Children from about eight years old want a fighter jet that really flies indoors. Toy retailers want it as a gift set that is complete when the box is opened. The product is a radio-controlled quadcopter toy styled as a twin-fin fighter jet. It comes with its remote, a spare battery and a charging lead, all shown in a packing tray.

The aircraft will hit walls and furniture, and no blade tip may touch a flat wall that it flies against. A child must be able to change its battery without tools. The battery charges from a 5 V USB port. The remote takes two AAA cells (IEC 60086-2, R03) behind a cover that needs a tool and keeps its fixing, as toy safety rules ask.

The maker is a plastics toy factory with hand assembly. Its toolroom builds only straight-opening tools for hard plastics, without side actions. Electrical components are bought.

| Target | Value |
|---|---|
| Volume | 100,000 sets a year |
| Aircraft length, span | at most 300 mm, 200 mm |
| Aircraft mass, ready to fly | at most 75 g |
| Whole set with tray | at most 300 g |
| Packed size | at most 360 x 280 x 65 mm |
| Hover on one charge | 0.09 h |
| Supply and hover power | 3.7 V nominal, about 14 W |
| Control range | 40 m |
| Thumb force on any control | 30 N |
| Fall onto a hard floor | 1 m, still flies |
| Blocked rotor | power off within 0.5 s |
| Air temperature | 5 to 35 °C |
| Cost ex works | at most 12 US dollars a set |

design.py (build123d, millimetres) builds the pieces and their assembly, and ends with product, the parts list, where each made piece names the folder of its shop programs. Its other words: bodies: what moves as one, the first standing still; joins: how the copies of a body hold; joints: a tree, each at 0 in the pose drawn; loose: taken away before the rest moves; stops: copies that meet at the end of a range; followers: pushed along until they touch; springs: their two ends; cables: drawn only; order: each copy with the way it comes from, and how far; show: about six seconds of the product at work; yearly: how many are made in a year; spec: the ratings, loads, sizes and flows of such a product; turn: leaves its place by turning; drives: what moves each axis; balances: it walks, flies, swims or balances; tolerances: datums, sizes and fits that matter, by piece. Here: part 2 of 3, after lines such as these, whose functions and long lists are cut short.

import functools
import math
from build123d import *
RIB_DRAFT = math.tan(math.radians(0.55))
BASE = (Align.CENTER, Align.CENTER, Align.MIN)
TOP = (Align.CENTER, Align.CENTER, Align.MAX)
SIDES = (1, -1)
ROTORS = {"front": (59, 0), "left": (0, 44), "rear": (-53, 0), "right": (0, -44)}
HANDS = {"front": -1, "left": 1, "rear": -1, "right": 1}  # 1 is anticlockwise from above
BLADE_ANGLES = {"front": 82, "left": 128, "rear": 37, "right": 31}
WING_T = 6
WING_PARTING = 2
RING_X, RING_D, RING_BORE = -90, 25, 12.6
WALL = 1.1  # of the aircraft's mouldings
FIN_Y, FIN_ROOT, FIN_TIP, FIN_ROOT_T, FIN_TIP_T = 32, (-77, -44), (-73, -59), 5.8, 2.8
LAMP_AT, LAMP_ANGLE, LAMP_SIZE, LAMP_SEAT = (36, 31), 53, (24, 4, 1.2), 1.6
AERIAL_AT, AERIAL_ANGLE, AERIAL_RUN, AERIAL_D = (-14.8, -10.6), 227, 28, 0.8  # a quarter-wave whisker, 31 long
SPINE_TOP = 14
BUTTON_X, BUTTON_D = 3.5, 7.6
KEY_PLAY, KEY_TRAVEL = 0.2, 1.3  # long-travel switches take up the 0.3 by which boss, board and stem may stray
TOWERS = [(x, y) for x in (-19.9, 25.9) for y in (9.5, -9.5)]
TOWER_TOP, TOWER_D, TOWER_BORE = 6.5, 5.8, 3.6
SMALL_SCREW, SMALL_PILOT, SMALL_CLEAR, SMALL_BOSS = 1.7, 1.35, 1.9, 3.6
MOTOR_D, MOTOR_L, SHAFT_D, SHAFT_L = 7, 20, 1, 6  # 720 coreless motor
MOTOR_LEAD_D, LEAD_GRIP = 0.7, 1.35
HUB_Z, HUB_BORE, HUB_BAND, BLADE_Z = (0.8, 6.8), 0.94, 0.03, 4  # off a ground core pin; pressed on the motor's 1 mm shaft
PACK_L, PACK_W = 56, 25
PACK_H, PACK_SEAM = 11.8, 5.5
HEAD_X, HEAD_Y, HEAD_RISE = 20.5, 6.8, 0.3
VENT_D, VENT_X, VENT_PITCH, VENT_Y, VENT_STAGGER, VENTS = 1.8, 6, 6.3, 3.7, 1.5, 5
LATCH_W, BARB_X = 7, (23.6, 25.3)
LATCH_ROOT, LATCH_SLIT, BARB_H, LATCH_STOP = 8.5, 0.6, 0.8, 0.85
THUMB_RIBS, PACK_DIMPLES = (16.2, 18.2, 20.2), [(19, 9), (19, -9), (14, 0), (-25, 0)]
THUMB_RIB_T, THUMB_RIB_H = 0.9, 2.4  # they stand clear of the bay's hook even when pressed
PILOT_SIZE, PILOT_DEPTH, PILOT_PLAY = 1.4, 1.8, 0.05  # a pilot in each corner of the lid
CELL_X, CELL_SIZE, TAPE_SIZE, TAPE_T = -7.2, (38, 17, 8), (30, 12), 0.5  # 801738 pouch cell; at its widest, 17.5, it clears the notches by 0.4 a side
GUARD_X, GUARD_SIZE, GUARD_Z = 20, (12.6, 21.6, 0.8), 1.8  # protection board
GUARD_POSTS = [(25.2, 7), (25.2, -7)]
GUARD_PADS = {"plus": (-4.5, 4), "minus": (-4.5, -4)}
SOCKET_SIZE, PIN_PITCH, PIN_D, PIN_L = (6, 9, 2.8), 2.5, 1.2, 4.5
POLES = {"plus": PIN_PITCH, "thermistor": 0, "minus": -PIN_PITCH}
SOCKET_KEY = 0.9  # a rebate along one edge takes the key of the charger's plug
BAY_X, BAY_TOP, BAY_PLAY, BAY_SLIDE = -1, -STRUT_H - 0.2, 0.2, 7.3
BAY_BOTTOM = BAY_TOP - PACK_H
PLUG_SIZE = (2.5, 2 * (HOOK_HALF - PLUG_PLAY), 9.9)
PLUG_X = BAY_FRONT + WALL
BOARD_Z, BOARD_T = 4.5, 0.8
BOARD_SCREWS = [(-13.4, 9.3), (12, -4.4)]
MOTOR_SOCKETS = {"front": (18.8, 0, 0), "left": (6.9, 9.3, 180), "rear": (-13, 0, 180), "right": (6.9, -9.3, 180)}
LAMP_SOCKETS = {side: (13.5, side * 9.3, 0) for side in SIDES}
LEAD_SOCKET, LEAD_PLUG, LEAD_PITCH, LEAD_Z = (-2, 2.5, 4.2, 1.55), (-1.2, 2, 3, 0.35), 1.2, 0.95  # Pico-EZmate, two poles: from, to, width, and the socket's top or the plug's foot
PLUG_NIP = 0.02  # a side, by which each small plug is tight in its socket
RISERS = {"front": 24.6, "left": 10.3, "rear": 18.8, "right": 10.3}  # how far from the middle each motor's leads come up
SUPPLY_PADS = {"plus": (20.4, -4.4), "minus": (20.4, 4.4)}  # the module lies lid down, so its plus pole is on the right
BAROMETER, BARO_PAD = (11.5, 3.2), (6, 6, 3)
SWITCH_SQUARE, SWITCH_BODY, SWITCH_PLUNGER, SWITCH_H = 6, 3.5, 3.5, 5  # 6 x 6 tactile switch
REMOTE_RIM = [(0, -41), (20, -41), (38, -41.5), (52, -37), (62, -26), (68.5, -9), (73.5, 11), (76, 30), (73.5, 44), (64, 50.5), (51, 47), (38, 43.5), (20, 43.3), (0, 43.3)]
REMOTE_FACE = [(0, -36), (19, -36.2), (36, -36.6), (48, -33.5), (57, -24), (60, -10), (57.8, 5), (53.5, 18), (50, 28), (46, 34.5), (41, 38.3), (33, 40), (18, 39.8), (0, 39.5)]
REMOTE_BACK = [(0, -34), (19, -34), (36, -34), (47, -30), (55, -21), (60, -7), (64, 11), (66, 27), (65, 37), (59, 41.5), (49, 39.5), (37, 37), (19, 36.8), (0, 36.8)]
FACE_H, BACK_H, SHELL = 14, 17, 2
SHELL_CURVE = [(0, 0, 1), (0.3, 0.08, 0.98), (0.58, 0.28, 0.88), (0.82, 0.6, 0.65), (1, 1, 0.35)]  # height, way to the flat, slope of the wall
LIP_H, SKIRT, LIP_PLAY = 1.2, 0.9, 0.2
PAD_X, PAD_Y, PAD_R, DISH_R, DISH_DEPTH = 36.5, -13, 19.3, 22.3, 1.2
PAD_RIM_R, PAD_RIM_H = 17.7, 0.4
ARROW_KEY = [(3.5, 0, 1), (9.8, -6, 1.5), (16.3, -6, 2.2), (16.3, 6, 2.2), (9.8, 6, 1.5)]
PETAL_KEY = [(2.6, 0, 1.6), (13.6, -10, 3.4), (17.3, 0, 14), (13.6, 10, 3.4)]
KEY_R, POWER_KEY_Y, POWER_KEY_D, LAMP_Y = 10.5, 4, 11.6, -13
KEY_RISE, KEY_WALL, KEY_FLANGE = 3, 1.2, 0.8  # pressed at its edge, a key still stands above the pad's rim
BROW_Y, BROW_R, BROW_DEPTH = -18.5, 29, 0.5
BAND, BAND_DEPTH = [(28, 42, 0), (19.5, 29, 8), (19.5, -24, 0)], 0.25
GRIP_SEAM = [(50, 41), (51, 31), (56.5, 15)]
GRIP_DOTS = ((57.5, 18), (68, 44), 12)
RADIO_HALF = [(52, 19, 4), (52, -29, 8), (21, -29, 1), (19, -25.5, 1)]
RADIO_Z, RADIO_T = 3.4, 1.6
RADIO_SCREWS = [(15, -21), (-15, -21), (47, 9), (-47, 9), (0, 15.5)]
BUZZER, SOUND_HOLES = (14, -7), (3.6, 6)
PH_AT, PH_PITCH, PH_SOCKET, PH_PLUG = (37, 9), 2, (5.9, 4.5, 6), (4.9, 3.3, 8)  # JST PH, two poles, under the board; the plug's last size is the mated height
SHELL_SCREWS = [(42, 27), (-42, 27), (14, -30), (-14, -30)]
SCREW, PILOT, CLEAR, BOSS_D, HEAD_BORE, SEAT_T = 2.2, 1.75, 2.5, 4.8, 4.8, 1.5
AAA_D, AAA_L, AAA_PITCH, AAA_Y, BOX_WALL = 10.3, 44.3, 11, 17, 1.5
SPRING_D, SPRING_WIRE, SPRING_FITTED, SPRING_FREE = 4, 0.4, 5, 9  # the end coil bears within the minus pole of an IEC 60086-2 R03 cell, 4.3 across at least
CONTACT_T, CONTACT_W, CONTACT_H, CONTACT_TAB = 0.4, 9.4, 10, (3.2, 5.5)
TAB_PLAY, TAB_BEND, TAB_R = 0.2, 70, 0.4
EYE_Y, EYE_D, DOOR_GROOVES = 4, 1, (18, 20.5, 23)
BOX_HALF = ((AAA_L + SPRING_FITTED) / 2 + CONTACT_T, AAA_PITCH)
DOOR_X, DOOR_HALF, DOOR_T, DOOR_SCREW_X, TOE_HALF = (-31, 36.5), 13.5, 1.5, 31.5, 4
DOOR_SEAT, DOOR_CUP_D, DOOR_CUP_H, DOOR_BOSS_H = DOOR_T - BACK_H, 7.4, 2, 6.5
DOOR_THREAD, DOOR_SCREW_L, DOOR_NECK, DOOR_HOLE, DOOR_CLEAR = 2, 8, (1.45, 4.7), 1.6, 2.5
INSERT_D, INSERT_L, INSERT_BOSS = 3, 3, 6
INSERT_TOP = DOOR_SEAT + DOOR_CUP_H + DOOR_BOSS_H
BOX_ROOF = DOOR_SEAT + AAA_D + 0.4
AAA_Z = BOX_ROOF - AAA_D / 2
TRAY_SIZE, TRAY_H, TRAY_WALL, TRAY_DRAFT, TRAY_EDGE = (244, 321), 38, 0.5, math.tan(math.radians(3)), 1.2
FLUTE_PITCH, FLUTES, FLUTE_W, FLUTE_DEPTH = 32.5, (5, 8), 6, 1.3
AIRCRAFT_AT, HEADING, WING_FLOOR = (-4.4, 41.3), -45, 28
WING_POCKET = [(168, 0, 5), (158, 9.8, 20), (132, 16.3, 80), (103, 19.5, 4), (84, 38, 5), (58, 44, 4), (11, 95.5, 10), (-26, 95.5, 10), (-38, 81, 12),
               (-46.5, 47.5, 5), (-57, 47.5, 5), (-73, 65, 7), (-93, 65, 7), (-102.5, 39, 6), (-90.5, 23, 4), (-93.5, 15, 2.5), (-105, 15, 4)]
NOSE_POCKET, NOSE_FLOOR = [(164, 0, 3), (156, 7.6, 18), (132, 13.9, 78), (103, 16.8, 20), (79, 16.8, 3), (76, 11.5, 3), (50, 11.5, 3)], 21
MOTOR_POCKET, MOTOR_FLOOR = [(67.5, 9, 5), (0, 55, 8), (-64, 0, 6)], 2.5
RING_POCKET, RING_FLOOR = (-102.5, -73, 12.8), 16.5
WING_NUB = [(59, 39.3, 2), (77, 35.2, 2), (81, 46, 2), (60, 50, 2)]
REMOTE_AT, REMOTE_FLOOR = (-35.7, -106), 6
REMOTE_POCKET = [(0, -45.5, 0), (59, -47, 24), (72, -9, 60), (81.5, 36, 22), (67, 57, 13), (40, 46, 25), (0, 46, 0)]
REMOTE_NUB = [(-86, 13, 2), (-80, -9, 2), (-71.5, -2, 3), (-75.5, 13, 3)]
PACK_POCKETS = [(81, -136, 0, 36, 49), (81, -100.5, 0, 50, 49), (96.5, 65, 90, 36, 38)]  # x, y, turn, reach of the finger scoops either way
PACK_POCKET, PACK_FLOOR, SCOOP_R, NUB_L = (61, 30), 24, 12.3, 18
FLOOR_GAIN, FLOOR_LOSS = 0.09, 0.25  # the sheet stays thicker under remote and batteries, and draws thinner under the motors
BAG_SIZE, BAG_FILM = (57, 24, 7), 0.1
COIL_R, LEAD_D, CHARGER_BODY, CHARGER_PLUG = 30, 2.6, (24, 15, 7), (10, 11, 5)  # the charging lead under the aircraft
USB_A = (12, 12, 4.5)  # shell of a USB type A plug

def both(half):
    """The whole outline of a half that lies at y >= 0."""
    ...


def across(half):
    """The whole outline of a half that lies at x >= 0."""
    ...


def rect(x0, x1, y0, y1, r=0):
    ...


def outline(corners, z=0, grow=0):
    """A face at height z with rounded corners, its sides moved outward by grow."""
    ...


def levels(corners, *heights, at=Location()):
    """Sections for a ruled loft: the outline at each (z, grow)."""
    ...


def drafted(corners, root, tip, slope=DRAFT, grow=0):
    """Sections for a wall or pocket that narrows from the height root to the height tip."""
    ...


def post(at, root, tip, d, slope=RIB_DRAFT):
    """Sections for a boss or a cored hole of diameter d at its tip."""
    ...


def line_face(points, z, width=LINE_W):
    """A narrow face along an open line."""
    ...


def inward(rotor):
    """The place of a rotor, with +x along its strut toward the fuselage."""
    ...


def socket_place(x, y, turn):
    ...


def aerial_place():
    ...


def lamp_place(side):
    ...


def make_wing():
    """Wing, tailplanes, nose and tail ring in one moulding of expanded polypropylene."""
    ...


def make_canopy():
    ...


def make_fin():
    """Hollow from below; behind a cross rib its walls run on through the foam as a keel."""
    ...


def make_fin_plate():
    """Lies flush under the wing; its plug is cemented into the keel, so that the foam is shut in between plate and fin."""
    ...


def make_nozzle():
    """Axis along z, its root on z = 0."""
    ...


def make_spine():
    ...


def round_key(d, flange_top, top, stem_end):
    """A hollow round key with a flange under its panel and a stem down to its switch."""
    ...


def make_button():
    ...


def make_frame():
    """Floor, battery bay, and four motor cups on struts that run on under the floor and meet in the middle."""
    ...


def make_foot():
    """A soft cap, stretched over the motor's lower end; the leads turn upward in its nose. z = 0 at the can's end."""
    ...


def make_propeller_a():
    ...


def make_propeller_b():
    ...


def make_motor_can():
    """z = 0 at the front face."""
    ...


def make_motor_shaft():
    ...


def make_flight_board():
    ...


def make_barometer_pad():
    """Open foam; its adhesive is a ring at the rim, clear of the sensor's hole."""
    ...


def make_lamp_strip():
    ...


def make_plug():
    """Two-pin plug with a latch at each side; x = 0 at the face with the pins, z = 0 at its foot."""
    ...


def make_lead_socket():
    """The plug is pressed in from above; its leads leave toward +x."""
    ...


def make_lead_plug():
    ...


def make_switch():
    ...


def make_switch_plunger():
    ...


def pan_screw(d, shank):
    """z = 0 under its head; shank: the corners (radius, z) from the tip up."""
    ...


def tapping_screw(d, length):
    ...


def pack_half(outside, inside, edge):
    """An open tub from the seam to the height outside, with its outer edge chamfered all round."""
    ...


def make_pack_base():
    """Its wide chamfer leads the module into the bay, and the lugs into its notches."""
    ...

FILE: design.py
def make_pack_lid():
    roof = PACK_H - WALL
    with BuildPart() as lid:
        add(pack_half(PACK_H, roof, 0.4))
        with BuildSketch(Plane.XY.offset(roof)):
            with Locations([(VENT_X - k * VENT_PITCH, side * VENT_Y) for k in range(VENTS) for side in SIDES]):
                Circle(VENT_D / 2)
            with Locations([(VENT_X - (k + 0.5) * VENT_PITCH, side * VENT_Y + step * VENT_STAGGER) for k in range(VENTS - 1) for side in SIDES for step in SIDES]):
                Circle(VENT_D / 2)
        extrude(amount=WALL, mode=Mode.SUBTRACT)
        # the latch: a tongue with a barb and ribs for the thumb, between the raised cheeks of the head
        x, y = BARB_X[1] + LATCH_SLIT / 2, (LATCH_W + LATCH_SLIT) / 2
        extrude(line_face([(LATCH_ROOT, y), (x, y), (x, -y), (LATCH_ROOT, -y)], roof, LATCH_SLIT), WALL, dir=(0, 0, 1), mode=Mode.SUBTRACT)
        with Locations([(LATCH_ROOT, side * y, PACK_H) for side in SIDES]):
            Hole(LATCH_SLIT / 2 + 0.1, WALL)
        loft(post((GUARD_X, 0), roof, GUARD_Z + GUARD_SIZE[2] + LATCH_STOP, 1.5), ruled=True)  # the tongue's stop; it lands on bare board, over a rib
        with BuildSketch(Plane.XZ):
            Polygon((BARB_X[0], PACK_H), (BARB_X[1], PACK_H), (BARB_X[0] + 0.5, PACK_H + BARB_H), (BARB_X[0], PACK_H + BARB_H), align=None)
        extrude(amount=LATCH_W / 2, both=True)
        for x in THUMB_RIBS:
            loft(drafted(rect(x - THUMB_RIB_T / 2, x + THUMB_RIB_T / 2, 0.5 - LATCH_W / 2, LATCH_W / 2 - 0.5, 0.3), PACK_H, PACK_H + THUMB_RIB_H), ruled=True)
        for side in SIDES:
            loft(drafted(rect(HEAD_X, PACK_L / 2 - 0.6, side * HEAD_Y, side * (PACK_W / 2 - 0.6), 0.8), PACK_H, PACK_H + HEAD_RISE, 1), ruled=True)
        with Locations([(x, y, PACK_H) for x, y in PACK_DIMPLES]):
            Hole(0.9, 0.1)
        # posts that hold the board down, and pilots that enter the base's four corners
        for at in GUARD_POSTS:
            loft(post(at, roof, GUARD_Z + GUARD_SIZE[2], 1.4), ruled=True)
        x, y = PACK_L / 2 - WALL - PILOT_PLAY, PACK_W / 2 - WALL - PILOT_PLAY
        for end, side in [(end, side) for end in SIDES for side in SIDES]:
            corner = lambda over, r: rect(end * (x - PILOT_SIZE), end * (x + over), side * (y - PILOT_SIZE), side * (y + over), r)
            loft(drafted(corner(0.4, 0.3), PACK_SEAM, roof, -RIB_DRAFT), ruled=True)
            loft(levels(corner(0, 0.6), (PACK_SEAM, 0), (PACK_SEAM - PILOT_DEPTH + 0.6, -0.02), (PACK_SEAM - PILOT_DEPTH, -0.4)), ruled=True)
    return lid.part


def make_cell():
    with BuildPart() as cell:
        Box(*CELL_SIZE, align=BASE)
        fillet(cell.edges().filter_by(Axis.X), 1.5)
    return cell.part


def make_cell_tape():
    with BuildPart() as tape:
        with BuildSketch():
            RectangleRounded(*TAPE_SIZE, 1)
        extrude(amount=TAPE_T)
    return tape.part


def make_protection_board():
    with BuildPart() as board:
        with BuildSketch():
            RectangleRounded(*GUARD_SIZE[:2], 1)
        extrude(amount=GUARD_SIZE[2])
    return board.part


def make_socket():
    """x = 0 at its mouth."""
    with BuildPart() as socket:
        Box(*SOCKET_SIZE, align=(Align.MAX, Align.CENTER, Align.MIN))
        for y in POLES.values():
            with Locations(Plane((0, y, SOCKET_SIZE[2] / 2), z_dir=(1, 0, 0))):
                CounterSinkHole(PIN_D / 2, PIN_D / 2 + 0.3, PIN_L + 0.5, 90)
        with Locations((0, SOCKET_SIZE[1] / 2, SOCKET_SIZE[2])):
            Box(2 * PIN_L + 1, 2 * SOCKET_KEY, 2 * SOCKET_KEY, mode=Mode.SUBTRACT)
    return socket.part


# ---------------------------------------------------------------- remote
def shell_section(flat, way, z, inset=0):
    """The smooth outline that lies the given part of the way from the rim to the flat."""
    points = [Vector(*a, z) + (Vector(*b) - Vector(*a)) * way for a, b in zip(across(REMOTE_RIM), across(flat))]
    moved = [p - (points[(k + 1) % len(points)] - points[k - 1]).normalized().cross(Vector(0, 0, inset)) for k, p in enumerate(points)]
    rim = [Vector(*p) for p in across(REMOTE_RIM)]
    steps = [0]
    for a, b in zip(rim, rim[1:] + rim[:1]):
        steps.append(steps[-1] + (b - a).length)
    return Face(Wire([Edge.make_spline(moved, periodic=True, parameters=steps)]))


def shell_sections(flat, height, wall=0):
    """Sections of a half shell's skin, or of its room inside a wall."""
    sink = lambda f, slope: math.copysign(wall * (1 if f == 1 else math.sqrt(1 - slope ** 2)), height)
    return [shell_section(flat, way, f * height - sink(f, slope), wall * slope) for f, way, slope in SHELL_CURVE]


def key_places(side):
    """The four keys of a pad; each points outward along its own x."""
    return [Location((side * PAD_X, PAD_Y, 0), (0, 0, turn)) for turn in (0, 90, 180, 270)]


@functools.cache
def make_face_shell():
    inside = FACE_H - SHELL
    with BuildPart() as skin:
        loft(shell_sections(REMOTE_FACE, FACE_H))
    with BuildPart() as room:
        loft(shell_sections(REMOTE_FACE, FACE_H, SHELL))
        for at in SHELL_SCREWS:
            loft(post(at, FACE_H, 0, BOSS_D), ruled=True, mode=Mode.SUBTRACT)
        for at in RADIO_SCREWS:
            loft(post(at, FACE_H, RADIO_Z + RADIO_T, BOSS_D), ruled=True, mode=Mode.SUBTRACT)
    with BuildPart() as shell:
        add(skin.part)
        add(room.part, mode=Mode.SUBTRACT)
        with BuildPart(mode=Mode.SUBTRACT):  # rebate for the back shell's lip
            extrude(shell_section(REMOTE_FACE, 0, -1, SKIRT), LIP_H + 1.1, dir=(0, 0, 1))
            with Locations(SHELL_SCREWS):
                Cylinder(BOSS_D / 2 + 1, 10, mode=Mode.SUBTRACT)
        for at in SHELL_SCREWS + RADIO_SCREWS:
            loft(post(at, -1, inside + 0.3, PILOT - 0.15), ruled=True, mode=Mode.SUBTRACT)
        # the sunk band down the middle, and the seam of each grip
        with BuildSketch(Plane.XY.offset(FACE_H - BAND_DEPTH)):
            add(outline(across(BAND)))
            with Locations([(side * PAD_X, PAD_Y) for side in SIDES]):
                Circle(PAD_R + 0.4, mode=Mode.SUBTRACT)
        extrude(amount=1, mode=Mode.SUBTRACT)
        with BuildPart(mode=Mode.SUBTRACT):
            for side in SIDES:
                extrude(line_face([(side * x, y) for x, y in GRIP_SEAM], FACE_H / 2), FACE_H, dir=(0, 0, 1))
            add(skin.part.moved(Location((0, 0, -0.3))), mode=Mode.SUBTRACT)
        # each pad has a raised rim, and a dish round it
        for side, key in ((-1, ARROW_KEY), (1, PETAL_KEY)):
            section, axis = Plane((side * PAD_X, PAD_Y, FACE_H), x_dir=(1, 0, 0), z_dir=(0, -1, 0)), Axis((side * PAD_X, PAD_Y, 0), (0, 0, 1))
            with BuildSketch(section):
                Polygon((PAD_RIM_R, -0.2), (PAD_R, -0.2), (PAD_R, PAD_RIM_H), (PAD_RIM_R + 0.3, PAD_RIM_H), align=None)
            revolve(axis=axis)
            with BuildSketch(section):
                Polygon((PAD_R - 0.5, 0.5), (PAD_R, -DISH_DEPTH + 0.3), (PAD_R + 0.8, -DISH_DEPTH + 0.3), (DISH_R + 1, 0.5), align=None)
            revolve(axis=axis, mode=Mode.SUBTRACT)
            for place in key_places(side):
                loft(levels(key, (inside - 1, KEY_PLAY), (FACE_H + 1, KEY_PLAY), at=place), ruled=True, mode=Mode.SUBTRACT)
        with Locations((0, POWER_KEY_Y, FACE_H)):
            Hole(POWER_KEY_D / 2 + KEY_PLAY, SHELL + 0.1)
        with Locations((0, LAMP_Y, FACE_H)):
            Hole(1.6, SHELL + 0.1)
        # the sunk brow between the pads
        with BuildSketch(Plane.XY.offset(FACE_H - BROW_DEPTH)):
            with Locations((0, BROW_Y - BROW_R)):
                Circle(BROW_R)
            with Locations([(side * PAD_X, PAD_Y) for side in SIDES]):
                Circle(DISH_R - 0.6, mode=Mode.SUBTRACT)
        extrude(amount=1, mode=Mode.SUBTRACT)
        # a row of dimples along each grip
        start, end, count = GRIP_DOTS
        for k, side in [(k, side) for k in range(count) for side in SIDES]:
            x, y = (a + (b - a) * k / (count - 1) for a, b in zip(start, end))
            z = max(p.Z for p, _ in skin.part.find_intersection_points(Axis((side * x, y, 0), (0, 0, 1))))
            with Locations((side * x, y, z - 0.5)):
                Cone(0.45, 0.75, 2, align=BASE, mode=Mode.SUBTRACT)
    return shell.part


def box_outline(grow=0, r=0):
    return rect(-BOX_HALF[0] - grow, BOX_HALF[0] + grow, AAA_Y - BOX_HALF[1] - grow, AAA_Y + BOX_HALF[1] + grow, r)


def door_outline():
    return rect(*DOOR_X, AAA_Y - DOOR_HALF, AAA_Y + DOOR_HALF, 2)


@functools.cache
def make_back_shell():
    with BuildPart() as room:
        loft(shell_sections(REMOTE_BACK, -BACK_H, SHELL))
        for at in SHELL_SCREWS:
            loft(post(at, -BACK_H, 0, HEAD_BORE + 2 * BOX_WALL), ruled=True, mode=Mode.SUBTRACT)
        loft(drafted(box_outline(BOX_WALL + 0.3, 1), -BACK_H, BOX_ROOF + BOX_WALL), ruled=True, mode=Mode.SUBTRACT)
        loft(drafted(door_outline(), -BACK_H, DOOR_SEAT + BOX_WALL, grow=BOX_WALL), ruled=True, mode=Mode.SUBTRACT)
        loft(post((DOOR_SCREW_X, AAA_Y), -BACK_H, DOOR_SEAT + DOOR_CUP_H + BOX_WALL, DOOR_CUP_D + 0.4 + 2 * BOX_WALL), ruled=True, mode=Mode.SUBTRACT)
        loft(post((DOOR_SCREW_X, AAA_Y), -BACK_H, INSERT_TOP, INSERT_BOSS), ruled=True, mode=Mode.SUBTRACT)
    with BuildPart() as shell:
        loft(shell_sections(REMOTE_BACK, -BACK_H))
        add(room.part, mode=Mode.SUBTRACT)
        with BuildPart():
            extrude(shell_section(REMOTE_BACK, 0, 0, SKIRT + LIP_PLAY), LIP_H, dir=(0, 0, 1))
            extrude(shell_section(REMOTE_BACK, 0, 0, SHELL - 0.05), LIP_H, dir=(0, 0, 1), mode=Mode.SUBTRACT)
        for at in SHELL_SCREWS:
            loft(post(at, -BACK_H - 1, -SEAT_T, HEAD_BORE), ruled=True, mode=Mode.SUBTRACT)
        with Locations(SHELL_SCREWS):
            Hole(CLEAR / 2, SEAT_T)
        loft(levels(door_outline(), (-BACK_H - 1, 0.25), (DOOR_SEAT, 0.2)), ruled=True, mode=Mode.SUBTRACT)
        loft(drafted(box_outline(), BOX_ROOF, DOOR_SEAT, -RIB_DRAFT), ruled=True, mode=Mode.SUBTRACT)
        with Locations((DOOR_SCREW_X, AAA_Y, DOOR_SEAT)):
            Cylinder(DOOR_CUP_D / 2 + 0.2, DOOR_CUP_H, align=BASE, mode=Mode.SUBTRACT)
            Cylinder(DOOR_CLEAR / 2, DOOR_CUP_H + DOOR_BOSS_H, align=BASE, mode=Mode.SUBTRACT)
        with Locations((DOOR_SCREW_X, AAA_Y, INSERT_TOP)):  # the screw draws the insert onto a shoulder
            CounterSinkHole(INSERT_D / 2, INSERT_D / 2 + 0.3, INSERT_L, 90)
        with Locations((*BUZZER, SHELL - BACK_H + 0.1)):  # the buzzer's sound holes
            Hole(0.9, SHELL + 0.2)
            with PolarLocations(*SOUND_HOLES):
                Hole(0.9, SHELL + 0.2)
        # opening for the door's toe
        extrude(outline(rect(DOOR_X[0] - 0.2, DOOR_X[0] + 3.5, AAA_Y - TOE_HALF - 0.3, AAA_Y + TOE_HALF + 0.3), DOOR_SEAT - 0.1), 3, dir=(0, 0, 1), mode=Mode.SUBTRACT)
        extrude(outline(rect(DOOR_X[0] - 3, DOOR_X[0], AAA_Y - TOE_HALF - 0.3, AAA_Y + TOE_HALF + 0.3), SHELL - BACK_H), 3, dir=(0, 0, 1), mode=Mode.SUBTRACT)
        # slots for the contacts' tabs
        with Locations([(end * (BOX_HALF[0] - (CONTACT_T + TAB_PLAY) / 2), AAA_Y + side * AAA_PITCH / 2, BOX_ROOF) for end in SIDES for side in SIDES]):
            Box(CONTACT_T + TAB_PLAY, CONTACT_TAB[0] + TAB_PLAY, BOX_WALL + 1, align=BASE, mode=Mode.SUBTRACT)
    return shell.part


def make_door():
    with BuildPart() as door:
        loft(drafted(door_outline(), DOOR_SEAT, -BACK_H), ruled=True)
        with BuildSketch(Plane.XZ.offset(-AAA_Y)):
            x, z = DOOR_X[0], SHELL - BACK_H + 0.2
            Polygon((x, DOOR_SEAT), (x + 1.5, DOOR_SEAT), (x + 1.4, z + 1.2), (x - 1.8, z + 1.2), (x - 1.8, z + 0.3), (x - 1.3, z), (x, z), align=None)
        extrude(amount=TOE_HALF, both=True)
        with Locations((DOOR_SCREW_X, AAA_Y, DOOR_SEAT)):
            Cylinder(DOOR_CUP_D / 2, DOOR_CUP_H, align=BASE)
            Hole(DOOR_HOLE / 2)
        with Locations((DOOR_SCREW_X, AAA_Y, -BACK_H)):
            Cylinder(HEAD_BORE / 2, DOOR_CUP_H, align=BASE, mode=Mode.SUBTRACT)
        with Locations([(x, AAA_Y, -BACK_H) for x in DOOR_GROOVES]):
            Box(1, 12, 0.3, align=BASE, mode=Mode.SUBTRACT)
    return door.part


def make_door_screw():
    r, (neck, run) = DOOR_THREAD / 2, DOOR_NECK
    return pan_screw(DOOR_THREAD, [(r - 0.25, -DOOR_SCREW_L), (r, 0.25 - DOOR_SCREW_L), (r, -run), (neck / 2, -run), (neck / 2, 0)])


def make_door_insert():
    with BuildPart() as insert:
        Cylinder(INSERT_D / 2, INSERT_L, align=TOP)
        Hole(DOOR_THREAD / 2)
    return insert.part


def pad_key(corners):
    inside, top = FACE_H - SHELL, FACE_H + KEY_RISE
    with BuildPart() as key:
        loft(levels(corners, (inside - 1, KEY_FLANGE), (inside, KEY_FLANGE)), ruled=True)
        loft(drafted(corners, inside, top), ruled=True)
        fillet(key.edges().group_by(Axis.Z)[-1], 0.5)
        loft(drafted(corners, inside - 1, top - KEY_WALL, grow=-KEY_WALL + 0.05), ruled=True, mode=Mode.SUBTRACT)
        loft(post((KEY_R, 0), top - KEY_WALL, RADIO_Z + RADIO_T + SWITCH_H, 2), ruled=True)
    return key.part


def make_arrow_key():
    return pad_key(ARROW_KEY)


def make_petal_key():
    return pad_key(PETAL_KEY)


def make_power_key():
    return round_key(POWER_KEY_D, FACE_H - SHELL, FACE_H + KEY_RISE, RADIO_Z + RADIO_T + SWITCH_H)


def make_radio_board():
    with BuildPart() as board:
        extrude(outline(across(RADIO_HALF)), RADIO_T, dir=(0, 0, 1))
        with Locations(RADIO_SCREWS):
            Hole(CLEAR / 2)
    return board.part


def ph_plug_outline():
    """A rib on one side keys it."""
    x, y = PH_PLUG[0] / 2, PH_PLUG[1] / 2
    return across([(x, -y, 0), (x, y, 0), (0.5, y, 0), (0.5, PH_SOCKET[1] / 2, 0)])


def make_ph_socket():
    """z = 0 on the board; it opens downward."""
    with BuildPart() as socket:
        Box(*PH_SOCKET, align=TOP)
        extrude(outline(ph_plug_outline(), -1.2, -PLUG_NIP), PH_SOCKET[2], dir=(0, 0, -1), mode=Mode.SUBTRACT)
    return socket.part


def make_ph_plug():
    with BuildPart() as plug:
        extrude(outline(ph_plug_outline(), -1.2), PH_PLUG[2] - 1.2, dir=(0, 0, -1))
        chamfer(plug.edges().group_by(Axis.Z)[-1], 0.3)
    return plug.part


def make_pilot_lamp():
    """3 mm LED; z = 0 under its flange, the legs reach down to the board."""
    with BuildPart() as led:
        Cylinder(1.9, 1, align=BASE)
        Cylinder(1.5, 5.1, align=BASE)
        fillet(led.edges().group_by(Axis.Z)[-1], 1.4)
        Box(3, 0.5, 4, align=TOP)
    return led.part


def tab_corners(x):
    half = CONTACT_TAB[0] / 2
    return [(x + u, v, r) for u, v, r in across([(half, 0, 0.2), (half, CONTACT_TAB[1], 0.5)])]


def terminal_outline():
    w = CONTACT_W / 2
    return [(w, -CONTACT_H, 0.5), (w, 0, 0.5), *tab_corners(0), (-w, 0, 0.5), (-w, -CONTACT_H, 0.5)]


def link_outline():
    w = (AAA_PITCH + CONTACT_W) / 2
    return across([(w, -CONTACT_H, 0.5), (w, 0, 0.5), *tab_corners(AAA_PITCH / 2)])


def flat_contact(corners, eye=False):
    with BuildPart() as plate:
        extrude(outline(corners), CONTACT_T, dir=(0, 0, 1))
        if eye:
            with Locations((0, EYE_Y)):
                Hole(EYE_D / 2)
    return plate.part


def tab_end():
    """Takes the end of a tab from the flat to where it lies once bent."""
    allowance = math.radians(TAB_BEND) * (TAB_R + CONTACT_T / 2)
    return Location((0, BOX_WALL, -TAB_R), (-TAB_BEND, 0, 0)) * Pos(0, -BOX_WALL - allowance, TAB_R)


def bent_contact(flat):
    """The contact as fitted: its tabs are bent over behind the compartment's roof."""
    root = Plane((0, BOX_WALL, 0), z_dir=(0, 1, 0))
    with BuildPart() as ends:
        add(flat.moved(tab_end()))
        split(bisect_by=Plane(Location((0, BOX_WALL, -TAB_R), (-TAB_BEND - 90, 0, 0))))
    with BuildPart() as plate:
        add(flat)
        split(bisect_by=root, keep=Keep.BOTTOM)
        revolve(plate.faces().group_by(Axis.Y)[-1], Axis((0, BOX_WALL, -TAB_R), (-1, 0, 0)), TAB_BEND)
        add(ends.part)
    return plate.part


def make_terminal():
    return bent_contact(flat_contact(terminal_outline(), eye=True))


def make_link():
    return bent_contact(flat_contact(link_outline()))


def make_cell_spring():
    with BuildPart() as spring:
        Cylinder(SPRING_D / 2, SPRING_FITTED, align=BASE)
        Hole(SPRING_D / 2 - SPRING_WIRE)
    return spring.part


def make_aaa_cell():
    with BuildPart() as cell:
        Cylinder(AAA_D / 2, AAA_L - 1.2, align=BASE)
        chamfer(cell.edges().filter_by(GeomType.CIRCLE), 0.4)
        Cylinder(1.85, AAA_L, align=BASE)
    return cell.part


# ---------------------------------------------------------------- tray
def pocket(corners, mouth, floor, t, at):
    """Sections of a drafted pocket with broken edges at mouth and floor; t moves them into the sheet."""
    e, narrow = TRAY_EDGE, TRAY_DRAFT * (mouth - floor - 2 * TRAY_EDGE)
    return levels(corners, (floor - t, t * 0.4 - narrow - e), (floor + e - t * 0.4, t - narrow), (mouth - e - t * 0.4, t), (mouth - t + 0.2, t * 0.4 + e + 0.2), (TRAY_H + 1, t * 0.4 + e + 0.2), at=at)


def step(corners, mouth, floor, t, at):
    """Sections of a further pocket in a pocket's floor."""
    e, narrow = TRAY_EDGE, TRAY_DRAFT * (mouth - floor - TRAY_EDGE)
    return levels(corners, (floor - t, t * 0.4 - narrow - e), (floor + e - t * 0.4, t - narrow), (mouth + 1.5, t + 0.08), at=at)


def tray_form(t, below=0):
    """All that lies under the tray's top face (t = 0) or under its underside (t = its wall)."""
    aircraft, remote = Location((*AIRCRAFT_AT, 0), (0, 0, HEADING)), Location((*REMOTE_AT, 0))
    nub = lambda corners, floor, top, at: levels(corners, (floor - 2, 0.5 - t), (top - t, -t), at=at)
    with BuildPart() as wing_room:
        loft(pocket(both(WING_POCKET), TRAY_H, WING_FLOOR, t, aircraft), ruled=True)
        for side in SIDES:
            loft(nub([(x, side * y, r) for x, y, r in WING_NUB], WING_FLOOR, TRAY_H - 3, aircraft), ruled=True, mode=Mode.SUBTRACT)
    with BuildPart() as remote_room:
        loft(pocket(across(REMOTE_POCKET), TRAY_H, REMOTE_FLOOR, t, remote), ruled=True)
        loft(nub(REMOTE_NUB, REMOTE_FLOOR, REMOTE_FLOOR + 14, remote), ruled=True, mode=Mode.SUBTRACT)
    with BuildPart() as pack_room:
        x, y = PACK_POCKET[0] / 2, PACK_POCKET[1] / 2
        loft(pocket(rect(-x, x, -y, y, 3), TRAY_H, PACK_FLOOR, t, Location()), ruled=True)
        for side in SIDES:
            grip = across([(NUB_L / 2 - 2, side * (PACK_W / 2 + 0.7), 2), (NUB_L / 2 + 4, side * (y + 5), 1)])
            loft(nub(grip, PACK_FLOOR, TRAY_H - 2.5, Location()), ruled=True, mode=Mode.SUBTRACT)
    with BuildPart() as form:
        x, y, e = TRAY_SIZE[0] / 2, TRAY_SIZE[1] / 2, TRAY_EDGE
        loft(levels(rect(-x, x, -y, y, 10), (-below, TRAY_DRAFT * (TRAY_H - e + below) - t), (TRAY_H - e - 0.4 * t, -t), (TRAY_H - t, -e - 0.4 * t)), ruled=True)
        # flutes stiffen the outer walls, but for where the finger scoops run out
        half = FLUTE_W / 2
        flute = [(-half - 3, FLUTE_DEPTH * 1.4, 0), (0, -FLUTE_DEPTH * 1.3, 2.5), (half + 3, FLUTE_DEPTH * 1.4, 0), (0, 8, 0)]
        for turn, reach, count in ((0, y, FLUTES[0]), (90, x, FLUTES[1]), (180, y, FLUTES[0]), (270, x, FLUTES[1])):
            for k in range(count - 2 * (turn == 270)):
                place = Rot(0, 0, turn) * Pos((k - (count - 1) / 2) * FLUTE_PITCH, reach)
                loft([outline(flute, z, t).moved(place * Pos(0, TRAY_DRAFT * (TRAY_H - e - z))) for z in (-below - 1, TRAY_H + 1)], ruled=True, mode=Mode.SUBTRACT)
        add(wing_room.part, mode=Mode.SUBTRACT)
        loft(step(both(NOSE_POCKET), WING_FLOOR, NOSE_FLOOR, t, aircraft), ruled=True, mode=Mode.SUBTRACT)
        loft(step(both(MOTOR_POCKET), WING_FLOOR, MOTOR_FLOOR - (0 if t else FLOOR_LOSS), t, aircraft), ruled=True, mode=Mode.SUBTRACT)
        loft(step(rect(*RING_POCKET[:2], -RING_POCKET[2], RING_POCKET[2], 4), WING_FLOOR, RING_FLOOR, t, aircraft), ruled=True, mode=Mode.SUBTRACT)
        add(remote_room.part, mode=Mode.SUBTRACT)
        for px, py, turn, near, far in PACK_POCKETS:
            place = Location((px, py, 0), (0, 0, turn))
            add(pack_room.part.moved(place), mode=Mode.SUBTRACT)
            r = SCOOP_R + t
            axis = Axis((px, py, TRAY_H + 1.5), Plane(place).x_dir)
            with BuildSketch(Plane(axis.position, x_dir=axis.direction, z_dir=-Plane(place).y_dir)):
                with Locations(((far - near) / 2, 0)):
                    SlotCenterToCenter(far + near, 2 * r)
                split(bisect_by=Plane.XZ, keep=Keep.BOTTOM)
            revolve(axis=axis, mode=Mode.SUBTRACT)
    return form.part


def make_tray():
    with BuildPart() as tray:
        add(tray_form(0))
        add(tray_form(TRAY_WALL, 1), mode=Mode.SUBTRACT)
    return tray.part


def make_spares_bag():
    """A zip bag, open at +x."""
    length, width, height = BAG_SIZE
    with BuildPart() as bag:
        with BuildSketch(Plane.YZ.offset(-length / 2)):
            RectangleRounded(width, height, 2.5, align=(Align.CENTER, Align.MIN))
        extrude(amount=length)
        offset(amount=-BAG_FILM, openings=bag.faces().sort_by(Axis.X)[-1])
    return bag.part


def make_charging_lead():
    """USB charger and battery plug at the ends of a coiled lead."""
    with BuildPart() as lead:
        with Locations([(0, 0, LEAD_D * f) for f in (0.5, 1.4)]):
            Torus(COIL_R, LEAD_D / 2)
        with Locations((0, 0.5 - COIL_R, 0)):
            Box(*CHARGER_BODY, rotation=(0, 0, 90), align=(Align.MIN, Align.CENTER, Align.MIN))
        with Locations((0, CHARGER_BODY[0] + 0.5 - COIL_R, CHARGER_BODY[2] / 2)):
            Box(*USB_A, align=(Align.CENTER, Align.MIN, Align.CENTER))
        with Locations((0, COIL_R - 0.5, 0)):
            Box(*CHARGER_PLUG, rotation=(0, 0, 90), align=(Align.MAX, Align.CENTER, Align.MIN))
        with BuildSketch(Plane((0, COIL_R - 0.5 - CHARGER_PLUG[0], CHARGER_PLUG[2] / 2), x_dir=(1, 0, 0), z_dir=(0, -1, 0))):
            with Locations([(-y, 0) for y in POLES.values()]):
                Circle(PIN_D / 2)
            with Locations(((SOCKET_KEY - SOCKET_SIZE[1]) / 2, (SOCKET_SIZE[2] - SOCKET_KEY) / 2)):
                Rectangle(SOCKET_KEY - 0.1, SOCKET_KEY - 0.1)
        extrude(amount=PIN_L)
    return lead.part


# ---------------------------------------------------------------- places
AIRCRAFT = Location((*AIRCRAFT_AT, WING_FLOOR), (0, 0, HEADING))
REMOTE = Location((*REMOTE_AT, REMOTE_FLOOR + FLOOR_GAIN + BACK_H))
PACKS = [AIRCRAFT * Location((BAY_X, 0, BAY_TOP), (180, 0, 0)), Location((*PACK_POCKETS[0][:2], PACK_FLOOR + FLOOR_GAIN), (0, 0, 180))]
BAG = Location((*PACK_POCKETS[1][:2], PACK_FLOOR + FLOOR_GAIN))
SOCKET_AT = (PACK_L / 2 - 0.1, 0, GUARD_Z + GUARD_SIZE[2])
RADIO_TOP, BOARD_TOP = RADIO_Z + RADIO_T, BOARD_Z + BOARD_T
LEAD_SOCKETS = [AIRCRAFT * socket_place(*at) for at in (*MOTOR_SOCKETS.values(), *LAMP_SOCKETS.values())]
KEY_SPOTS = [(place * Pos(KEY_R, 0)).position for side in (-1, 1) for place in key_places(side)] + [Vector(0, POWER_KEY_Y)]
CLOCKWISE, ANTICLOCKWISE = ([name for name in ROTORS if HANDS[name] == hand] for hand in (-1, 1))


def motor_place(rotor):
    return AIRCRAFT * inward(rotor) * Pos(0, 0, -WALL)


def propeller_place(rotor):
    return AIRCRAFT * Location((*ROTORS[rotor], 0), (0, 0, BLADE_ANGLES[rotor]))


def box_end(end, y, z, inset=0):
    """A place on an end wall of the cells' compartment, with z into the compartment."""
    return REMOTE * Location(Plane((end * (BOX_HALF[0] - inset), AAA_Y + y, z), x_dir=(0, -end, 0), z_dir=(-end, 0, 0)))


if __name__ == "__main__":
    can, shaft, foot, fin, strip = make_motor_can(), make_motor_shaft(), make_foot(), make_fin(), make_lamp_strip()
    propeller_a, propeller_b = make_propeller_a(), make_propeller_b()
    pack_base, pack_lid, cell, tape, guard, socket = make_pack_base(), make_pack_lid(), make_cell(), make_cell_tape(), make_protection_board(), make_socket()
    arrow_key, petal_key, terminal, spring, aaa = make_arrow_key(), make_petal_key(), make_terminal(), make_cell_spring(), make_aaa_cell()
    key_switch, key_plunger = make_switch(), make_switch_plunger()
    fin_plate, lead_socket, lead_plug = make_fin_plate(), make_lead_socket(), make_lead_plug()
    small_screw, remote_screw = tapping_screw(SMALL_SCREW, 6), tapping_screw(SCREW, 8)
    assembly = Compound(children=[
        Location() * make_tray(),  # Tray-1
        AIRCRAFT * make_wing(),  # Wing-1
        AIRCRAFT * make_frame(),  # Frame-1
        AIRCRAFT * make_spine(),  # Spine-1
        AIRCRAFT * make_canopy(),  # Canopy-1
        *[AIRCRAFT * Pos(0, side * FIN_Y, WING_T) * fin for side in SIDES],  # Fin
        *[AIRCRAFT * Pos(0, side * FIN_Y) * fin_plate for side in SIDES],  # Fin plate
        AIRCRAFT * Location((RING_X, 0, WING_PARTING), (0, -90, 0)) * make_nozzle(),  # Nozzle-1
        AIRCRAFT * Pos(BUTTON_X, 0) * make_button(),  # Button-1
        *[motor_place(rotor) * can for rotor in CLOCKWISE],  # Motor A
        *[motor_place(rotor) * shaft for rotor in CLOCKWISE],  # Motor A rotor
        *[motor_place(rotor) * can for rotor in ANTICLOCKWISE],  # Motor B
        *[motor_place(rotor) * shaft for rotor in ANTICLOCKWISE],  # Motor B rotor
        *[propeller_place(rotor) * propeller_a for rotor in CLOCKWISE],  # Propeller A
        *[propeller_place(rotor) * propeller_b for rotor in ANTICLOCKWISE],  # Propeller B
        *[motor_place(rotor) * Pos(0, 0, -MOTOR_L) * foot for rotor in ROTORS],  # Foot
        AIRCRAFT * Pos(0, 0, BOARD_Z) * make_flight_board(),  # Flight board-1
        AIRCRAFT * Pos(*BAROMETER, BOARD_TOP) * make_barometer_pad(),  # Barometer pad-1
        AIRCRAFT * Pos(BUTTON_X, 0, BOARD_TOP) * key_switch,  # Power switch-1
        AIRCRAFT * Pos(BUTTON_X, 0, BOARD_TOP) * key_plunger,  # Power switch plunger-1
        *[place * lead_socket for place in LEAD_SOCKETS],  # Lead socket
        *[place * lead_plug for place in LEAD_SOCKETS],  # Lead plug
        AIRCRAFT * Pos(PLUG_X, 0, BAY_BOTTOM) * make_plug(),  # Battery plug-1
        *[AIRCRAFT * lamp_place(side) * Pos(0, 0, LAMP_SEAT) * strip for side in SIDES],  # Lamp strip
        *[AIRCRAFT * Pos(*at, BOARD_TOP) * small_screw for at in BOARD_SCREWS],  # Board screw
        *[AIRCRAFT * Location((*at, TOWER_TOP - WALL), (180, 0, 0)) * small_screw for at in TOWERS],  # Spine screw
        *[place * pack_base for place in PACKS],  # Battery base

        *[place * pack_lid for place in PACKS],  # Battery lid
        *[place * Pos(CELL_X, 0, WALL) * tape for place in PACKS],  # Cell tape
        *[place * Pos(CELL_X, 0, WALL + TAPE_T) * cell for place in PACKS],  # Pouch cell
        *[place * Pos(GUARD_X, 0, GUARD_Z) * guard for place in PACKS],  # Protection board
        *[place * Pos(*SOCKET_AT) * socket for place in PACKS],  # Battery socket
        REMOTE * make_face_shell(),  # Face shell-1
        REMOTE * make_back_shell(),  # Back shell-1
        REMOTE * make_door(),  # Door-1
        *[REMOTE * place * arrow_key for place in key_places(-1)],  # Arrow key
        *[REMOTE * place * petal_key for place in key_places(1)],  # Petal key
        REMOTE * Pos(0, POWER_KEY_Y) * make_power_key(),  # Power key-1
        REMOTE * Pos(0, 0, RADIO_Z) * make_radio_board(),  # Radio board-1
        *[REMOTE * Pos(at.X, at.Y, RADIO_TOP) * key_switch for at in KEY_SPOTS],  # Key switch
        *[REMOTE * Pos(at.X, at.Y, RADIO_TOP) * key_plunger for at in KEY_SPOTS],  # Key switch plunger
        REMOTE * Pos(0, LAMP_Y, RADIO_TOP + 4) * make_pilot_lamp(),  # Pilot lamp-1
        REMOTE * Pos(*PH_AT, RADIO_Z) * make_ph_socket(),  # Supply socket-1
        REMOTE * Pos(*PH_AT, RADIO_Z) * make_ph_plug(),  # Supply plug-1
        *[REMOTE * Location((*at, RADIO_Z), (180, 0, 0)) * remote_screw for at in RADIO_SCREWS],  # Radio screw
        *[REMOTE * Location((*at, -SEAT_T), (180, 0, 0)) * remote_screw for at in SHELL_SCREWS],  # Shell screw
        REMOTE * Location((DOOR_SCREW_X, AAA_Y, DOOR_CUP_H - BACK_H), (180, 0, 0)) * make_door_screw(),  # Door screw-1
        REMOTE * Pos(DOOR_SCREW_X, AAA_Y, INSERT_TOP) * make_door_insert(),  # Door insert-1
        *[box_end(1, side * AAA_PITCH / 2, BOX_ROOF) * terminal for side in SIDES],  # Terminal
        box_end(-1, 0, BOX_ROOF) * make_link(),  # Link contact-1
        *[box_end(-side, side * AAA_PITCH / 2, AAA_Z, CONTACT_T) * spring for side in SIDES],  # Cell spring
        *[box_end(-side, side * AAA_PITCH / 2, AAA_Z, CONTACT_T + SPRING_FITTED) * aaa for side in SIDES],  # AAA cell
        Location((*AIRCRAFT_AT, MOTOR_FLOOR - FLOOR_LOSS), (0, 0, HEADING + 25)) * make_charging_lead(),  # Charging lead-1
        BAG * make_spares_bag(),  # Spares bag-1
        BAG * Pos(0, 5.2, BAG_FILM - HUB_Z[0]) * propeller_a,  # Propeller A-3
        BAG * Pos(0, -5.2, BAG_FILM - HUB_Z[0]) * propeller_b,  # Propeller B-3
    ])


# ---------------------------------------------------------------- product
def point(place, *at):
    return [round(v, 3) for v in (place * Pos(*at)).position]


def way(place, *to):
    return [round(v, 4) for v in Vector(point(place, *to)) - place.position]


def copies(name, count):
    return [f"{name}-{k + 1}" for k in range(count)]


def made(folder, material, finish, **more):
    return {"folder": folder, "material": material, "finish": finish, **more}


def cable(body, d, colour, *stations):
    """stations: (place, point, direction)."""
    return {"d": d, "finish": f"{colour} plastic", "through": [[body, point(place, *at), way(place, *to)] for place, at, to in stations]}


def into_plug(socket, k):
    """The last station of a lead; the first of a pair is plus."""
    return AIRCRAFT * socket_place(*socket), (LEAD_PLUG[1], (k - 0.5) * LEAD_PITCH, LEAD_Z), BACK


def motor_lead(rotor, k):
    """From the can's end through the foot, up the cup's slit, along the strut, and up past the board's edge in a loose bow to its plug."""
    arm, socket = AIRCRAFT * inward(rotor), AIRCRAFT * socket_place(*MOTOR_SOCKETS[rotor])
    y, end, run = (0.5 - k) * MOTOR_LEAD_D, -WALL - MOTOR_L, -2
    riser, across_plug = math.hypot(*ROTORS[rotor]) - RISERS[rotor], (k - 0.5) * LEAD_PITCH
    off_edge = {"left": -0.5, "right": 0.5}.get(rotor, 0)
    colour = {-1: ("red", "blue"), 1: ("white", "black")}[HANDS[rotor]][k]
    return cable("airframe", MOTOR_LEAD_D, colour,
                 (arm, (-0.3, y, end), DOWN), (arm, (1.9, y, end - 2.2), AHEAD), (arm, (4.1, y, end), UP), (arm, (4.1, y, run - 2.3), UP), (arm, (6.4, y, run), AHEAD),
                 (arm, (riser - 2.3, y, run), AHEAD), (arm, (riser, y, run + 2.3), UP),
                 (socket, (7.4, across_plug + off_edge, -1), UP), (socket, (4.9, across_plug, LEAD_Z + 0.5), BACK), into_plug(MOTOR_SOCKETS[rotor], k))


def supply_lead(pole):
    """Soldered to the board before it is fitted; board and battery plug go into the frame together."""
    (x, y), start = SUPPLY_PADS[pole], (PLUG_X + PLUG_SIZE[0] / 2, -POLES[pole], BAY_BOTTOM + PLUG_SIZE[2])
    middle = (Vector(start) + Vector(x, y, BOARD_Z)) / 2
    return cable("airframe", 1.5, {"plus": "red", "minus": "black"}[pole], (AIRCRAFT, start, UP), (AIRCRAFT, middle, (-1, 0, 0.4)), (AIRCRAFT, (x, y, BOARD_Z), UP))


def lamp_lead(side, k):
    strip, socket, y = AIRCRAFT * lamp_place(side), AIRCRAFT * socket_place(*LAMP_SOCKETS[side]), (k - 0.5) * LEAD_PITCH
    return cable("airframe", 0.5, ("red", "black")[k], (strip, (-LAMP_SIZE[0] / 2, y, LAMP_SEAT - 0.3), BACK), (strip, (-LAMP_SIZE[0] + 1.5, y, 0.8), BACK),
                 (socket, (7, y + side * 0.8, -1.2), UP), (socket, (4.5, y + side * 0.3, LEAD_Z + 0.6), BACK), into_plug(LAMP_SOCKETS[side], k))


def aerial():
    """Solid wire, down from the board and out along a channel under the wing, clear of all metal."""
    place, z, r = AIRCRAFT * aerial_place(), AERIAL_D / 2 + 0.2, 3 * AERIAL_D
    return cable("airframe", AERIAL_D, "white", (place, (0, 0, BOARD_Z), DOWN), (place, (0, 0, z + r), DOWN), (place, (r, 0, z), AHEAD), (place, (AERIAL_RUN, 0, z), AHEAD))


def cell_tab(pack, body, pole):
    x, y = GUARD_PADS[pole]
    top = GUARD_Z + GUARD_SIZE[2]
    return cable(body, 0.6, {"plus": "red", "minus": "black"}[pole], (pack, (CELL_X + CELL_SIZE[0] / 2, y, top + 2.5), AHEAD), (pack, (GUARD_X + x, y, top), DOWN))


def remote_lead(k):
    """A loop of slack lets the back shell lie beside the face shell while the plug is pushed in."""
    x, y, eye = PH_AT[0] + (k - 0.5) * PH_PITCH, PH_AT[1], box_end(1, SIDES[k] * AAA_PITCH / 2, BOX_ROOF) * tab_end()
    out, mouth = (18, 15)[k], RADIO_Z - PH_PLUG[2]
    return cable("remote", 0.9, ("red", "black")[k], (eye, (0, EYE_Y + EYE_D / 2, CONTACT_T), (0, 1, 0.3)), (REMOTE, (x + 7, out, -1), AHEAD),
                 (REMOTE, (x + 17, out - 2, -5.5), DOWN), (REMOTE, (x + 5, y + 1.5 * k, -10 + k), BACK), (REMOTE, (x, y, mouth), UP))


UP, DOWN, AHEAD, BACK = (0, 0, 1), (0, 0, -1), (1, 0, 0), (-1, 0, 0)
MOTORS = {rotor: (f"Motor {letter}-{k + 1}", f"Motor {letter} rotor-{k + 1}", f"Propeller {letter}-{k + 1}")
          for letter, rotors in (("A", CLOCKWISE), ("B", ANTICLOCKWISE)) for k, rotor in enumerate(rotors)}
KEYS = dict(zip([f"{pad} {arm}" for pad in ("arrow", "petal") for arm in ("east", "north", "west", "south")] + ["power key"],
                copies("Arrow key", 4) + copies("Petal key", 4) + ["Power key-1"]))
# What a thumb presses: the body that carries it, its key, the panel over it, and the plunger and case of its switch
PRESSED = {"button": ("airframe", "Button-1", "Spine-1", "Power switch plunger-1", "Power switch-1"),
           **{name: ("remote", key, "Face shell-1", f"Key switch plunger-{k + 1}", f"Key switch-{k + 1}") for k, (name, key) in enumerate(KEYS.items())}}
PRESSED_AT = [point(AIRCRAFT, BUTTON_X, 0, SPINE_TOP), *[point(REMOTE, at.X, at.Y, FACE_H) for at in KEY_SPOTS]]
PACK_PIECES = ("Battery base", "Battery lid", "Cell tape", "Pouch cell", "Protection board", "Battery socket")
MOTOR = "coreless brushed motor 720, 7 x 20, 1 mm shaft, 3.7 V 7 W, 15000 rpm/V, "
SWITCH = "soft-feel tactile push switch 6 x 6 x 5, travel 1.3, spring return, 1.6 N, 12 V 50 mA"
BLACK = "#2e2e30 plastic"


def pack_steps(n):
    up = way(PACKS[n - 1], *UP)
    return {"group": f"battery {n}", "steps": [
        {"put": [f"Battery base-{n}"]},
        {"group": f"guard {n}", "steps": [{"put": [f"Protection board-{n}"]}, put([f"Battery socket-{n}"], up, 15)]},
        *[put([name], up, 15) for name in (f"Cell tape-{n}", f"Pouch cell-{n}", f"@guard {n}", f"Battery lid-{n}")]]}


def put(names, direction, travel=30):
    return {"put": names, "from": list(direction), "travel": travel}


product = {
    "name": "Jet quadcopter toy with remote, in its tray",
    "yearly": 100000,
    "pieces": {
        "Tray": made("tray", "PS", "#969696 plastic"),
        "Wing": made("wing", "foam", "#3a3a3c plastic"),  # expanded polypropylene beads of 2 mm, 45 g a litre (the wing then weighs 4 g), steam-moulded
        "Frame": made("frame", "PP", BLACK),
        "Spine": made("spine", "ABS", "#424244 plastic"),
        "Canopy": made("canopy", "ABS", "#c9cacc paint"),
        "Fin": made("fin", "ABS", "#1e1e20 plastic"),
        "Fin plate": made("fin_plate", "ABS", "#1e1e20 plastic"),
        "Nozzle": made("nozzle", "ABS", "#c9cacc paint"),
        "Button": made("button", "ABS", BLACK),
        "Propeller A": made("propeller_a", "PP", "#48484a plastic"),
        "Propeller B": made("propeller_b", "PP", "#48484a plastic"),
        "Foot": made("foot", "TPE", "black rubber"),
        "Flight board": made("flight_board", "FR4", "green plastic"),
        "Barometer pad": made("barometer_pad", "foam", "black foam"),
        "Battery base": made("battery_base", "ABS", BLACK),
        "Battery lid": made("battery_lid", "ABS", BLACK),
        "Cell tape": made("cell_tape", "foam", "white foam"),
        "Protection board": made("protection_board", "FR4", "green plastic"),
        "Face shell": made("face_shell", "ABS", "#424244 plastic"),
        "Back shell": made("back_shell", "ABS", BLACK),
        "Door": made("door", "ABS", BLACK),
        "Arrow key": made("arrow_key", "ABS", "#4a4a4c plastic"),
        "Petal key": made("petal_key", "ABS", "#4a4a4c plastic"),
        "Power key": made("power_key", "ABS", "#4a4a4c plastic"),
        "Radio board": made("radio_board", "FR4", "green plastic"),
        "Terminal": made("terminal", "brass C260", "nickel", set=True),
        "Link contact": made("link_contact", "brass C260", "nickel", set=True),
        "Cell spring": made("cell_spring", "spring steel", "nickel"),
        "Motor A": {"bought": MOTOR + "clockwise", "finish": "steel", "material": "steel", "grams": 2.7},
        "Motor A rotor": {"bought": MOTOR + "clockwise", "finish": "steel", "material": "steel", "grams": 0.6},
        "Motor B": {"bought": MOTOR + "anticlockwise", "finish": "steel", "material": "steel", "grams": 2.7},
        "Motor B rotor": {"bought": MOTOR + "anticlockwise", "finish": "steel", "material": "steel", "grams": 0.6},
        "Power switch": {"bought": SWITCH, "finish": "black plastic", "grams": 0.2},
        "Power switch plunger": {"bought": SWITCH, "finish": "black plastic", "grams": 0.03},
        "Key switch": {"bought": SWITCH, "finish": "black plastic", "grams": 0.2},
        "Key switch plunger": {"bought": SWITCH, "finish": "black plastic", "grams": 0.03},
        "Battery plug": {"bought": "battery plug, snap-in, pins 1.2 for the outer two of 3 poles at 2.5, 12 A, 20 A peak", "finish": "white plastic", "grams": 0.4},
        "Battery socket": {"bought": "battery socket, keyed, 3 poles at 2.5 for pins 1.2, 12 A, 20 A peak", "finish": "white plastic", "grams": 0.3},
        "Lead socket": {"bought": "Pico-EZmate socket 78171-0002, 2 poles at 1.2, 3 A", "finish": "white plastic", "grams": 0.04},
        "Lead plug": {"bought": "Pico-EZmate plug 78172-0002, 2 poles at 1.2, 3 A, crimped to its leads", "finish": "black plastic", "grams": 0.02},
        "Supply socket": {"bought": "JST PH socket B2B-PH-K, 2 poles at 2.0, 2 A", "finish": "white plastic", "grams": 0.1},
        "Supply plug": {"bought": "JST PH plug PHR-2, 2 poles at 2.0, 2 A, crimped to its leads", "finish": "white plastic", "grams": 0.1},
        "Lamp strip": {"bought": "LED strip 24 x 4, three blue LEDs with resistors, 5 V 0.1 W", "finish": "white plastic", "grams": 0.1},
        "Pouch cell": {"bought": "lithium polymer pouch cell 801738, 3.7 V 380 mAh 30C, 60C peak", "finish": "aluminium", "grams": 10.2},
        "Pilot lamp": {"bought": "LED 3", "finish": "#701010 plastic"},
        "AAA cell": {"bought": "CELL AAA", "grams": 11.5},
        "Board screw": {"bought": "TAPPING 1.7x6"},
        "Spine screw": {"bought": "TAPPING 1.7x6"},
        "Radio screw": {"bought": "TAPPING 2.2x8"},
        "Shell screw": {"bought": "TAPPING 2.2x8"},
        "Door screw": {"bought": "captive pan head screw M2 x 8, necked", "finish": "zinc steel", "material": "steel", "grams": 0.25,
                       "threads": [{"male": True, "d": DOOR_THREAD, "pitch": 0.4, "from": [0, 0, -DOOR_NECK[1]], "to": [0, 0, -DOOR_SCREW_L]}]},
        "Door insert": {"bought": "INSERT M2x3"},
        "Charging lead": {"bought": "USB charging lead for one lithium cell, 5 V in, 4.2 V 0.4 A out, keyed 3-pole plug, input for a 10k NTC thermistor (charges from 0 to 45 C)", "finish": "black plastic", "grams": 8},
        "Spares bag": {"bought": "polythene zip bag 30 x 60", "finish": "clear", "material": "LDPE", "grams": 0.3},
    },
    "bodies": {
        "tray": ["Tray-1"],
        "airframe": ["Frame-1", "Wing-1", "Spine-1", "Canopy-1", "Nozzle-1", "Flight board-1", "Barometer pad-1", "Power switch-1", "Battery plug-1",
                     *copies("Fin", 2), *copies("Fin plate", 2), *copies("Lead socket", 6), *copies("Lead plug", 6),
                     *copies("Motor A", 2), *copies("Motor B", 2), *copies("Foot", 4), *copies("Lamp strip", 2),
                     *copies("Board screw", 2), *copies("Spine screw", 4), *[f"{name}-1" for name in PACK_PIECES]],
        **{f"{rotor} rotor": list(MOTORS[rotor][1:]) for rotor in ROTORS},
        "button": ["Button-1"],
        "remote": ["Back shell-1", "Face shell-1", "Door-1", "Radio board-1", "Pilot lamp-1", "Link contact-1", "Door screw-1", "Door insert-1",
                   "Supply socket-1", "Supply plug-1", *copies("Key switch", 9),
                   *copies("Radio screw", 5), *copies("Shell screw", 4), *copies("Terminal", 2), *copies("Cell spring", 2), *copies("AAA cell", 2)],
        **{body: [key] for body, key in KEYS.items()},
        **{f"{name} switch": [plunger] for name, (_, _, _, plunger, _) in PRESSED.items()},
    },
    "joins": [
        *[[can, "Frame-1", "press"] for can, _, _ in MOTORS.values()],
        *[[blades, shaft, "press"] for _, shaft, blades in MOTORS.values()],
        *[[f"Foot-{k + 1}", MOTORS[rotor][0], "press"] for k, rotor in enumerate(ROTORS)],
        # contact adhesive for polypropylene foam
        *[[name, "Wing-1", "glue"] for name in ("Canopy-1", "Nozzle-1", *copies("Fin", 2), *copies("Lamp strip", 2))],
        *[[f"Fin plate-{n}", f"Fin-{n}", "glue"] for n in (1, 2)],  # solvent cement
        *[join for n in range(1, 7) for join in ([f"Lead socket-{n}", "Flight board-1", "solder"], [f"Lead plug-{n}", f"Lead socket-{n}", "press"])],
        ["Battery plug-1", "Frame-1", "snap"], ["Battery lid-1", "Frame-1", "snap"],
        ["Barometer pad-1", "Flight board-1", "glue"], ["Power switch-1", "Flight board-1", "solder"],
        # the module's halves are closed with solvent cement
        *[[f"{a}-{n}", f"{b}-{n}", how] for n in (1, 2) for a, b, how in (
            ("Battery lid", "Battery base", "glue"), ("Cell tape", "Battery base", "glue"), ("Pouch cell", "Cell tape", "glue"), ("Battery socket", "Protection board", "solder"))],
        *[[name, "Radio board-1", "solder"] for name in ("Pilot lamp-1", "Supply socket-1", *copies("Key switch", 9))],
        ["Supply plug-1", "Supply socket-1", "press"], ["Door insert-1", "Back shell-1", "press"],
        # the contacts' tabs are bent over behind the compartment's roof
        *[[name, "Back shell-1", "stake"] for name in ("Link contact-1", *copies("Terminal", 2))],
        ["Cell spring-1", "Link contact-1", "solder"], ["Cell spring-2", "Terminal-2", "solder"],
        ["Battery base-2", "Tray-1", "rests"], ["Spares bag-1", "Tray-1", "rests"], ["Charging lead-1", "Tray-1", "rests"],
        ["Propeller A-3", "Spares bag-1", "rests"], ["Propeller B-3", "Spares bag-1", "rests"],
    ],
    "joints": [
        {"name": "take-off", "type": "slide", "on": "tray", "moves": "airframe", "at": point(AIRCRAFT, 0, 0, 0), "axis": UP, "range": [0, 140], "loose": True},
        *[{"name": f"{rotor} rotor", "type": "hinge", "on": "airframe", "moves": f"{rotor} rotor", "at": point(AIRCRAFT, *at, 0), "axis": UP} for rotor, at in ROTORS.items()],
        {"name": "pick up remote", "type": "slide", "on": "tray", "moves": "remote", "at": point(REMOTE, 0, 0, 0), "axis": UP, "range": [0, 45], "loose": True},
        *[{"name": body, "type": "slide", "on": PRESSED[name][0], "moves": body, "at": at, "axis": DOWN, "range": [0, KEY_TRAVEL]}
          for name, at in zip(PRESSED, PRESSED_AT) for body in (name, f"{name} switch")],
    ],
    # each switch's own spring lifts its plunger, and the key with it
    "followers": [{"joint": f"{name} switch", "between": [plunger, key], "toward": -1} for name, (_, key, _, plunger, _) in PRESSED.items()],
    "stops": [stop for name, (_, key, panel, plunger, case) in PRESSED.items() for stop in (
        {"joint": name, "at": 0, "between": [key, panel]}, {"joint": f"{name} switch", "at": KEY_TRAVEL, "between": [plunger, case]})],
    "springs": [{"copy": f"Cell spring-{k + 1}", **{end: ["remote", point(box_end(-side, side * AAA_PITCH / 2, AAA_Z, CONTACT_T), 0, 0, z)] for end, z in (("from", 0), ("to", SPRING_FITTED))}}
                for k, side in enumerate(SIDES)],
    # Direct drive. At 58 g it hovers on 0.88 mN m at 20,100 rpm. Cell, protection and plug are 0.08 ohm; a winding with its leads and shunt is 0.57 ohm.
    # Flat out a rotor lifts 0.23 N at 25,600 rpm on 3.7 V (1.6 times its share of the weight) and 0.26 N at 27,500 rpm on a full cell.
    # The motor could stall at 5 mN m, but the board holds it to 3 A, which is 1.9 mN m.
    "drives": [{"joint": f"{rotor} rotor", "by": list(MOTORS[rotor][:2]), "rated": 0.0012, "peak": 0.0019, "speed": 27500 * 6} for rotor in ROTORS],
    "balances": True,
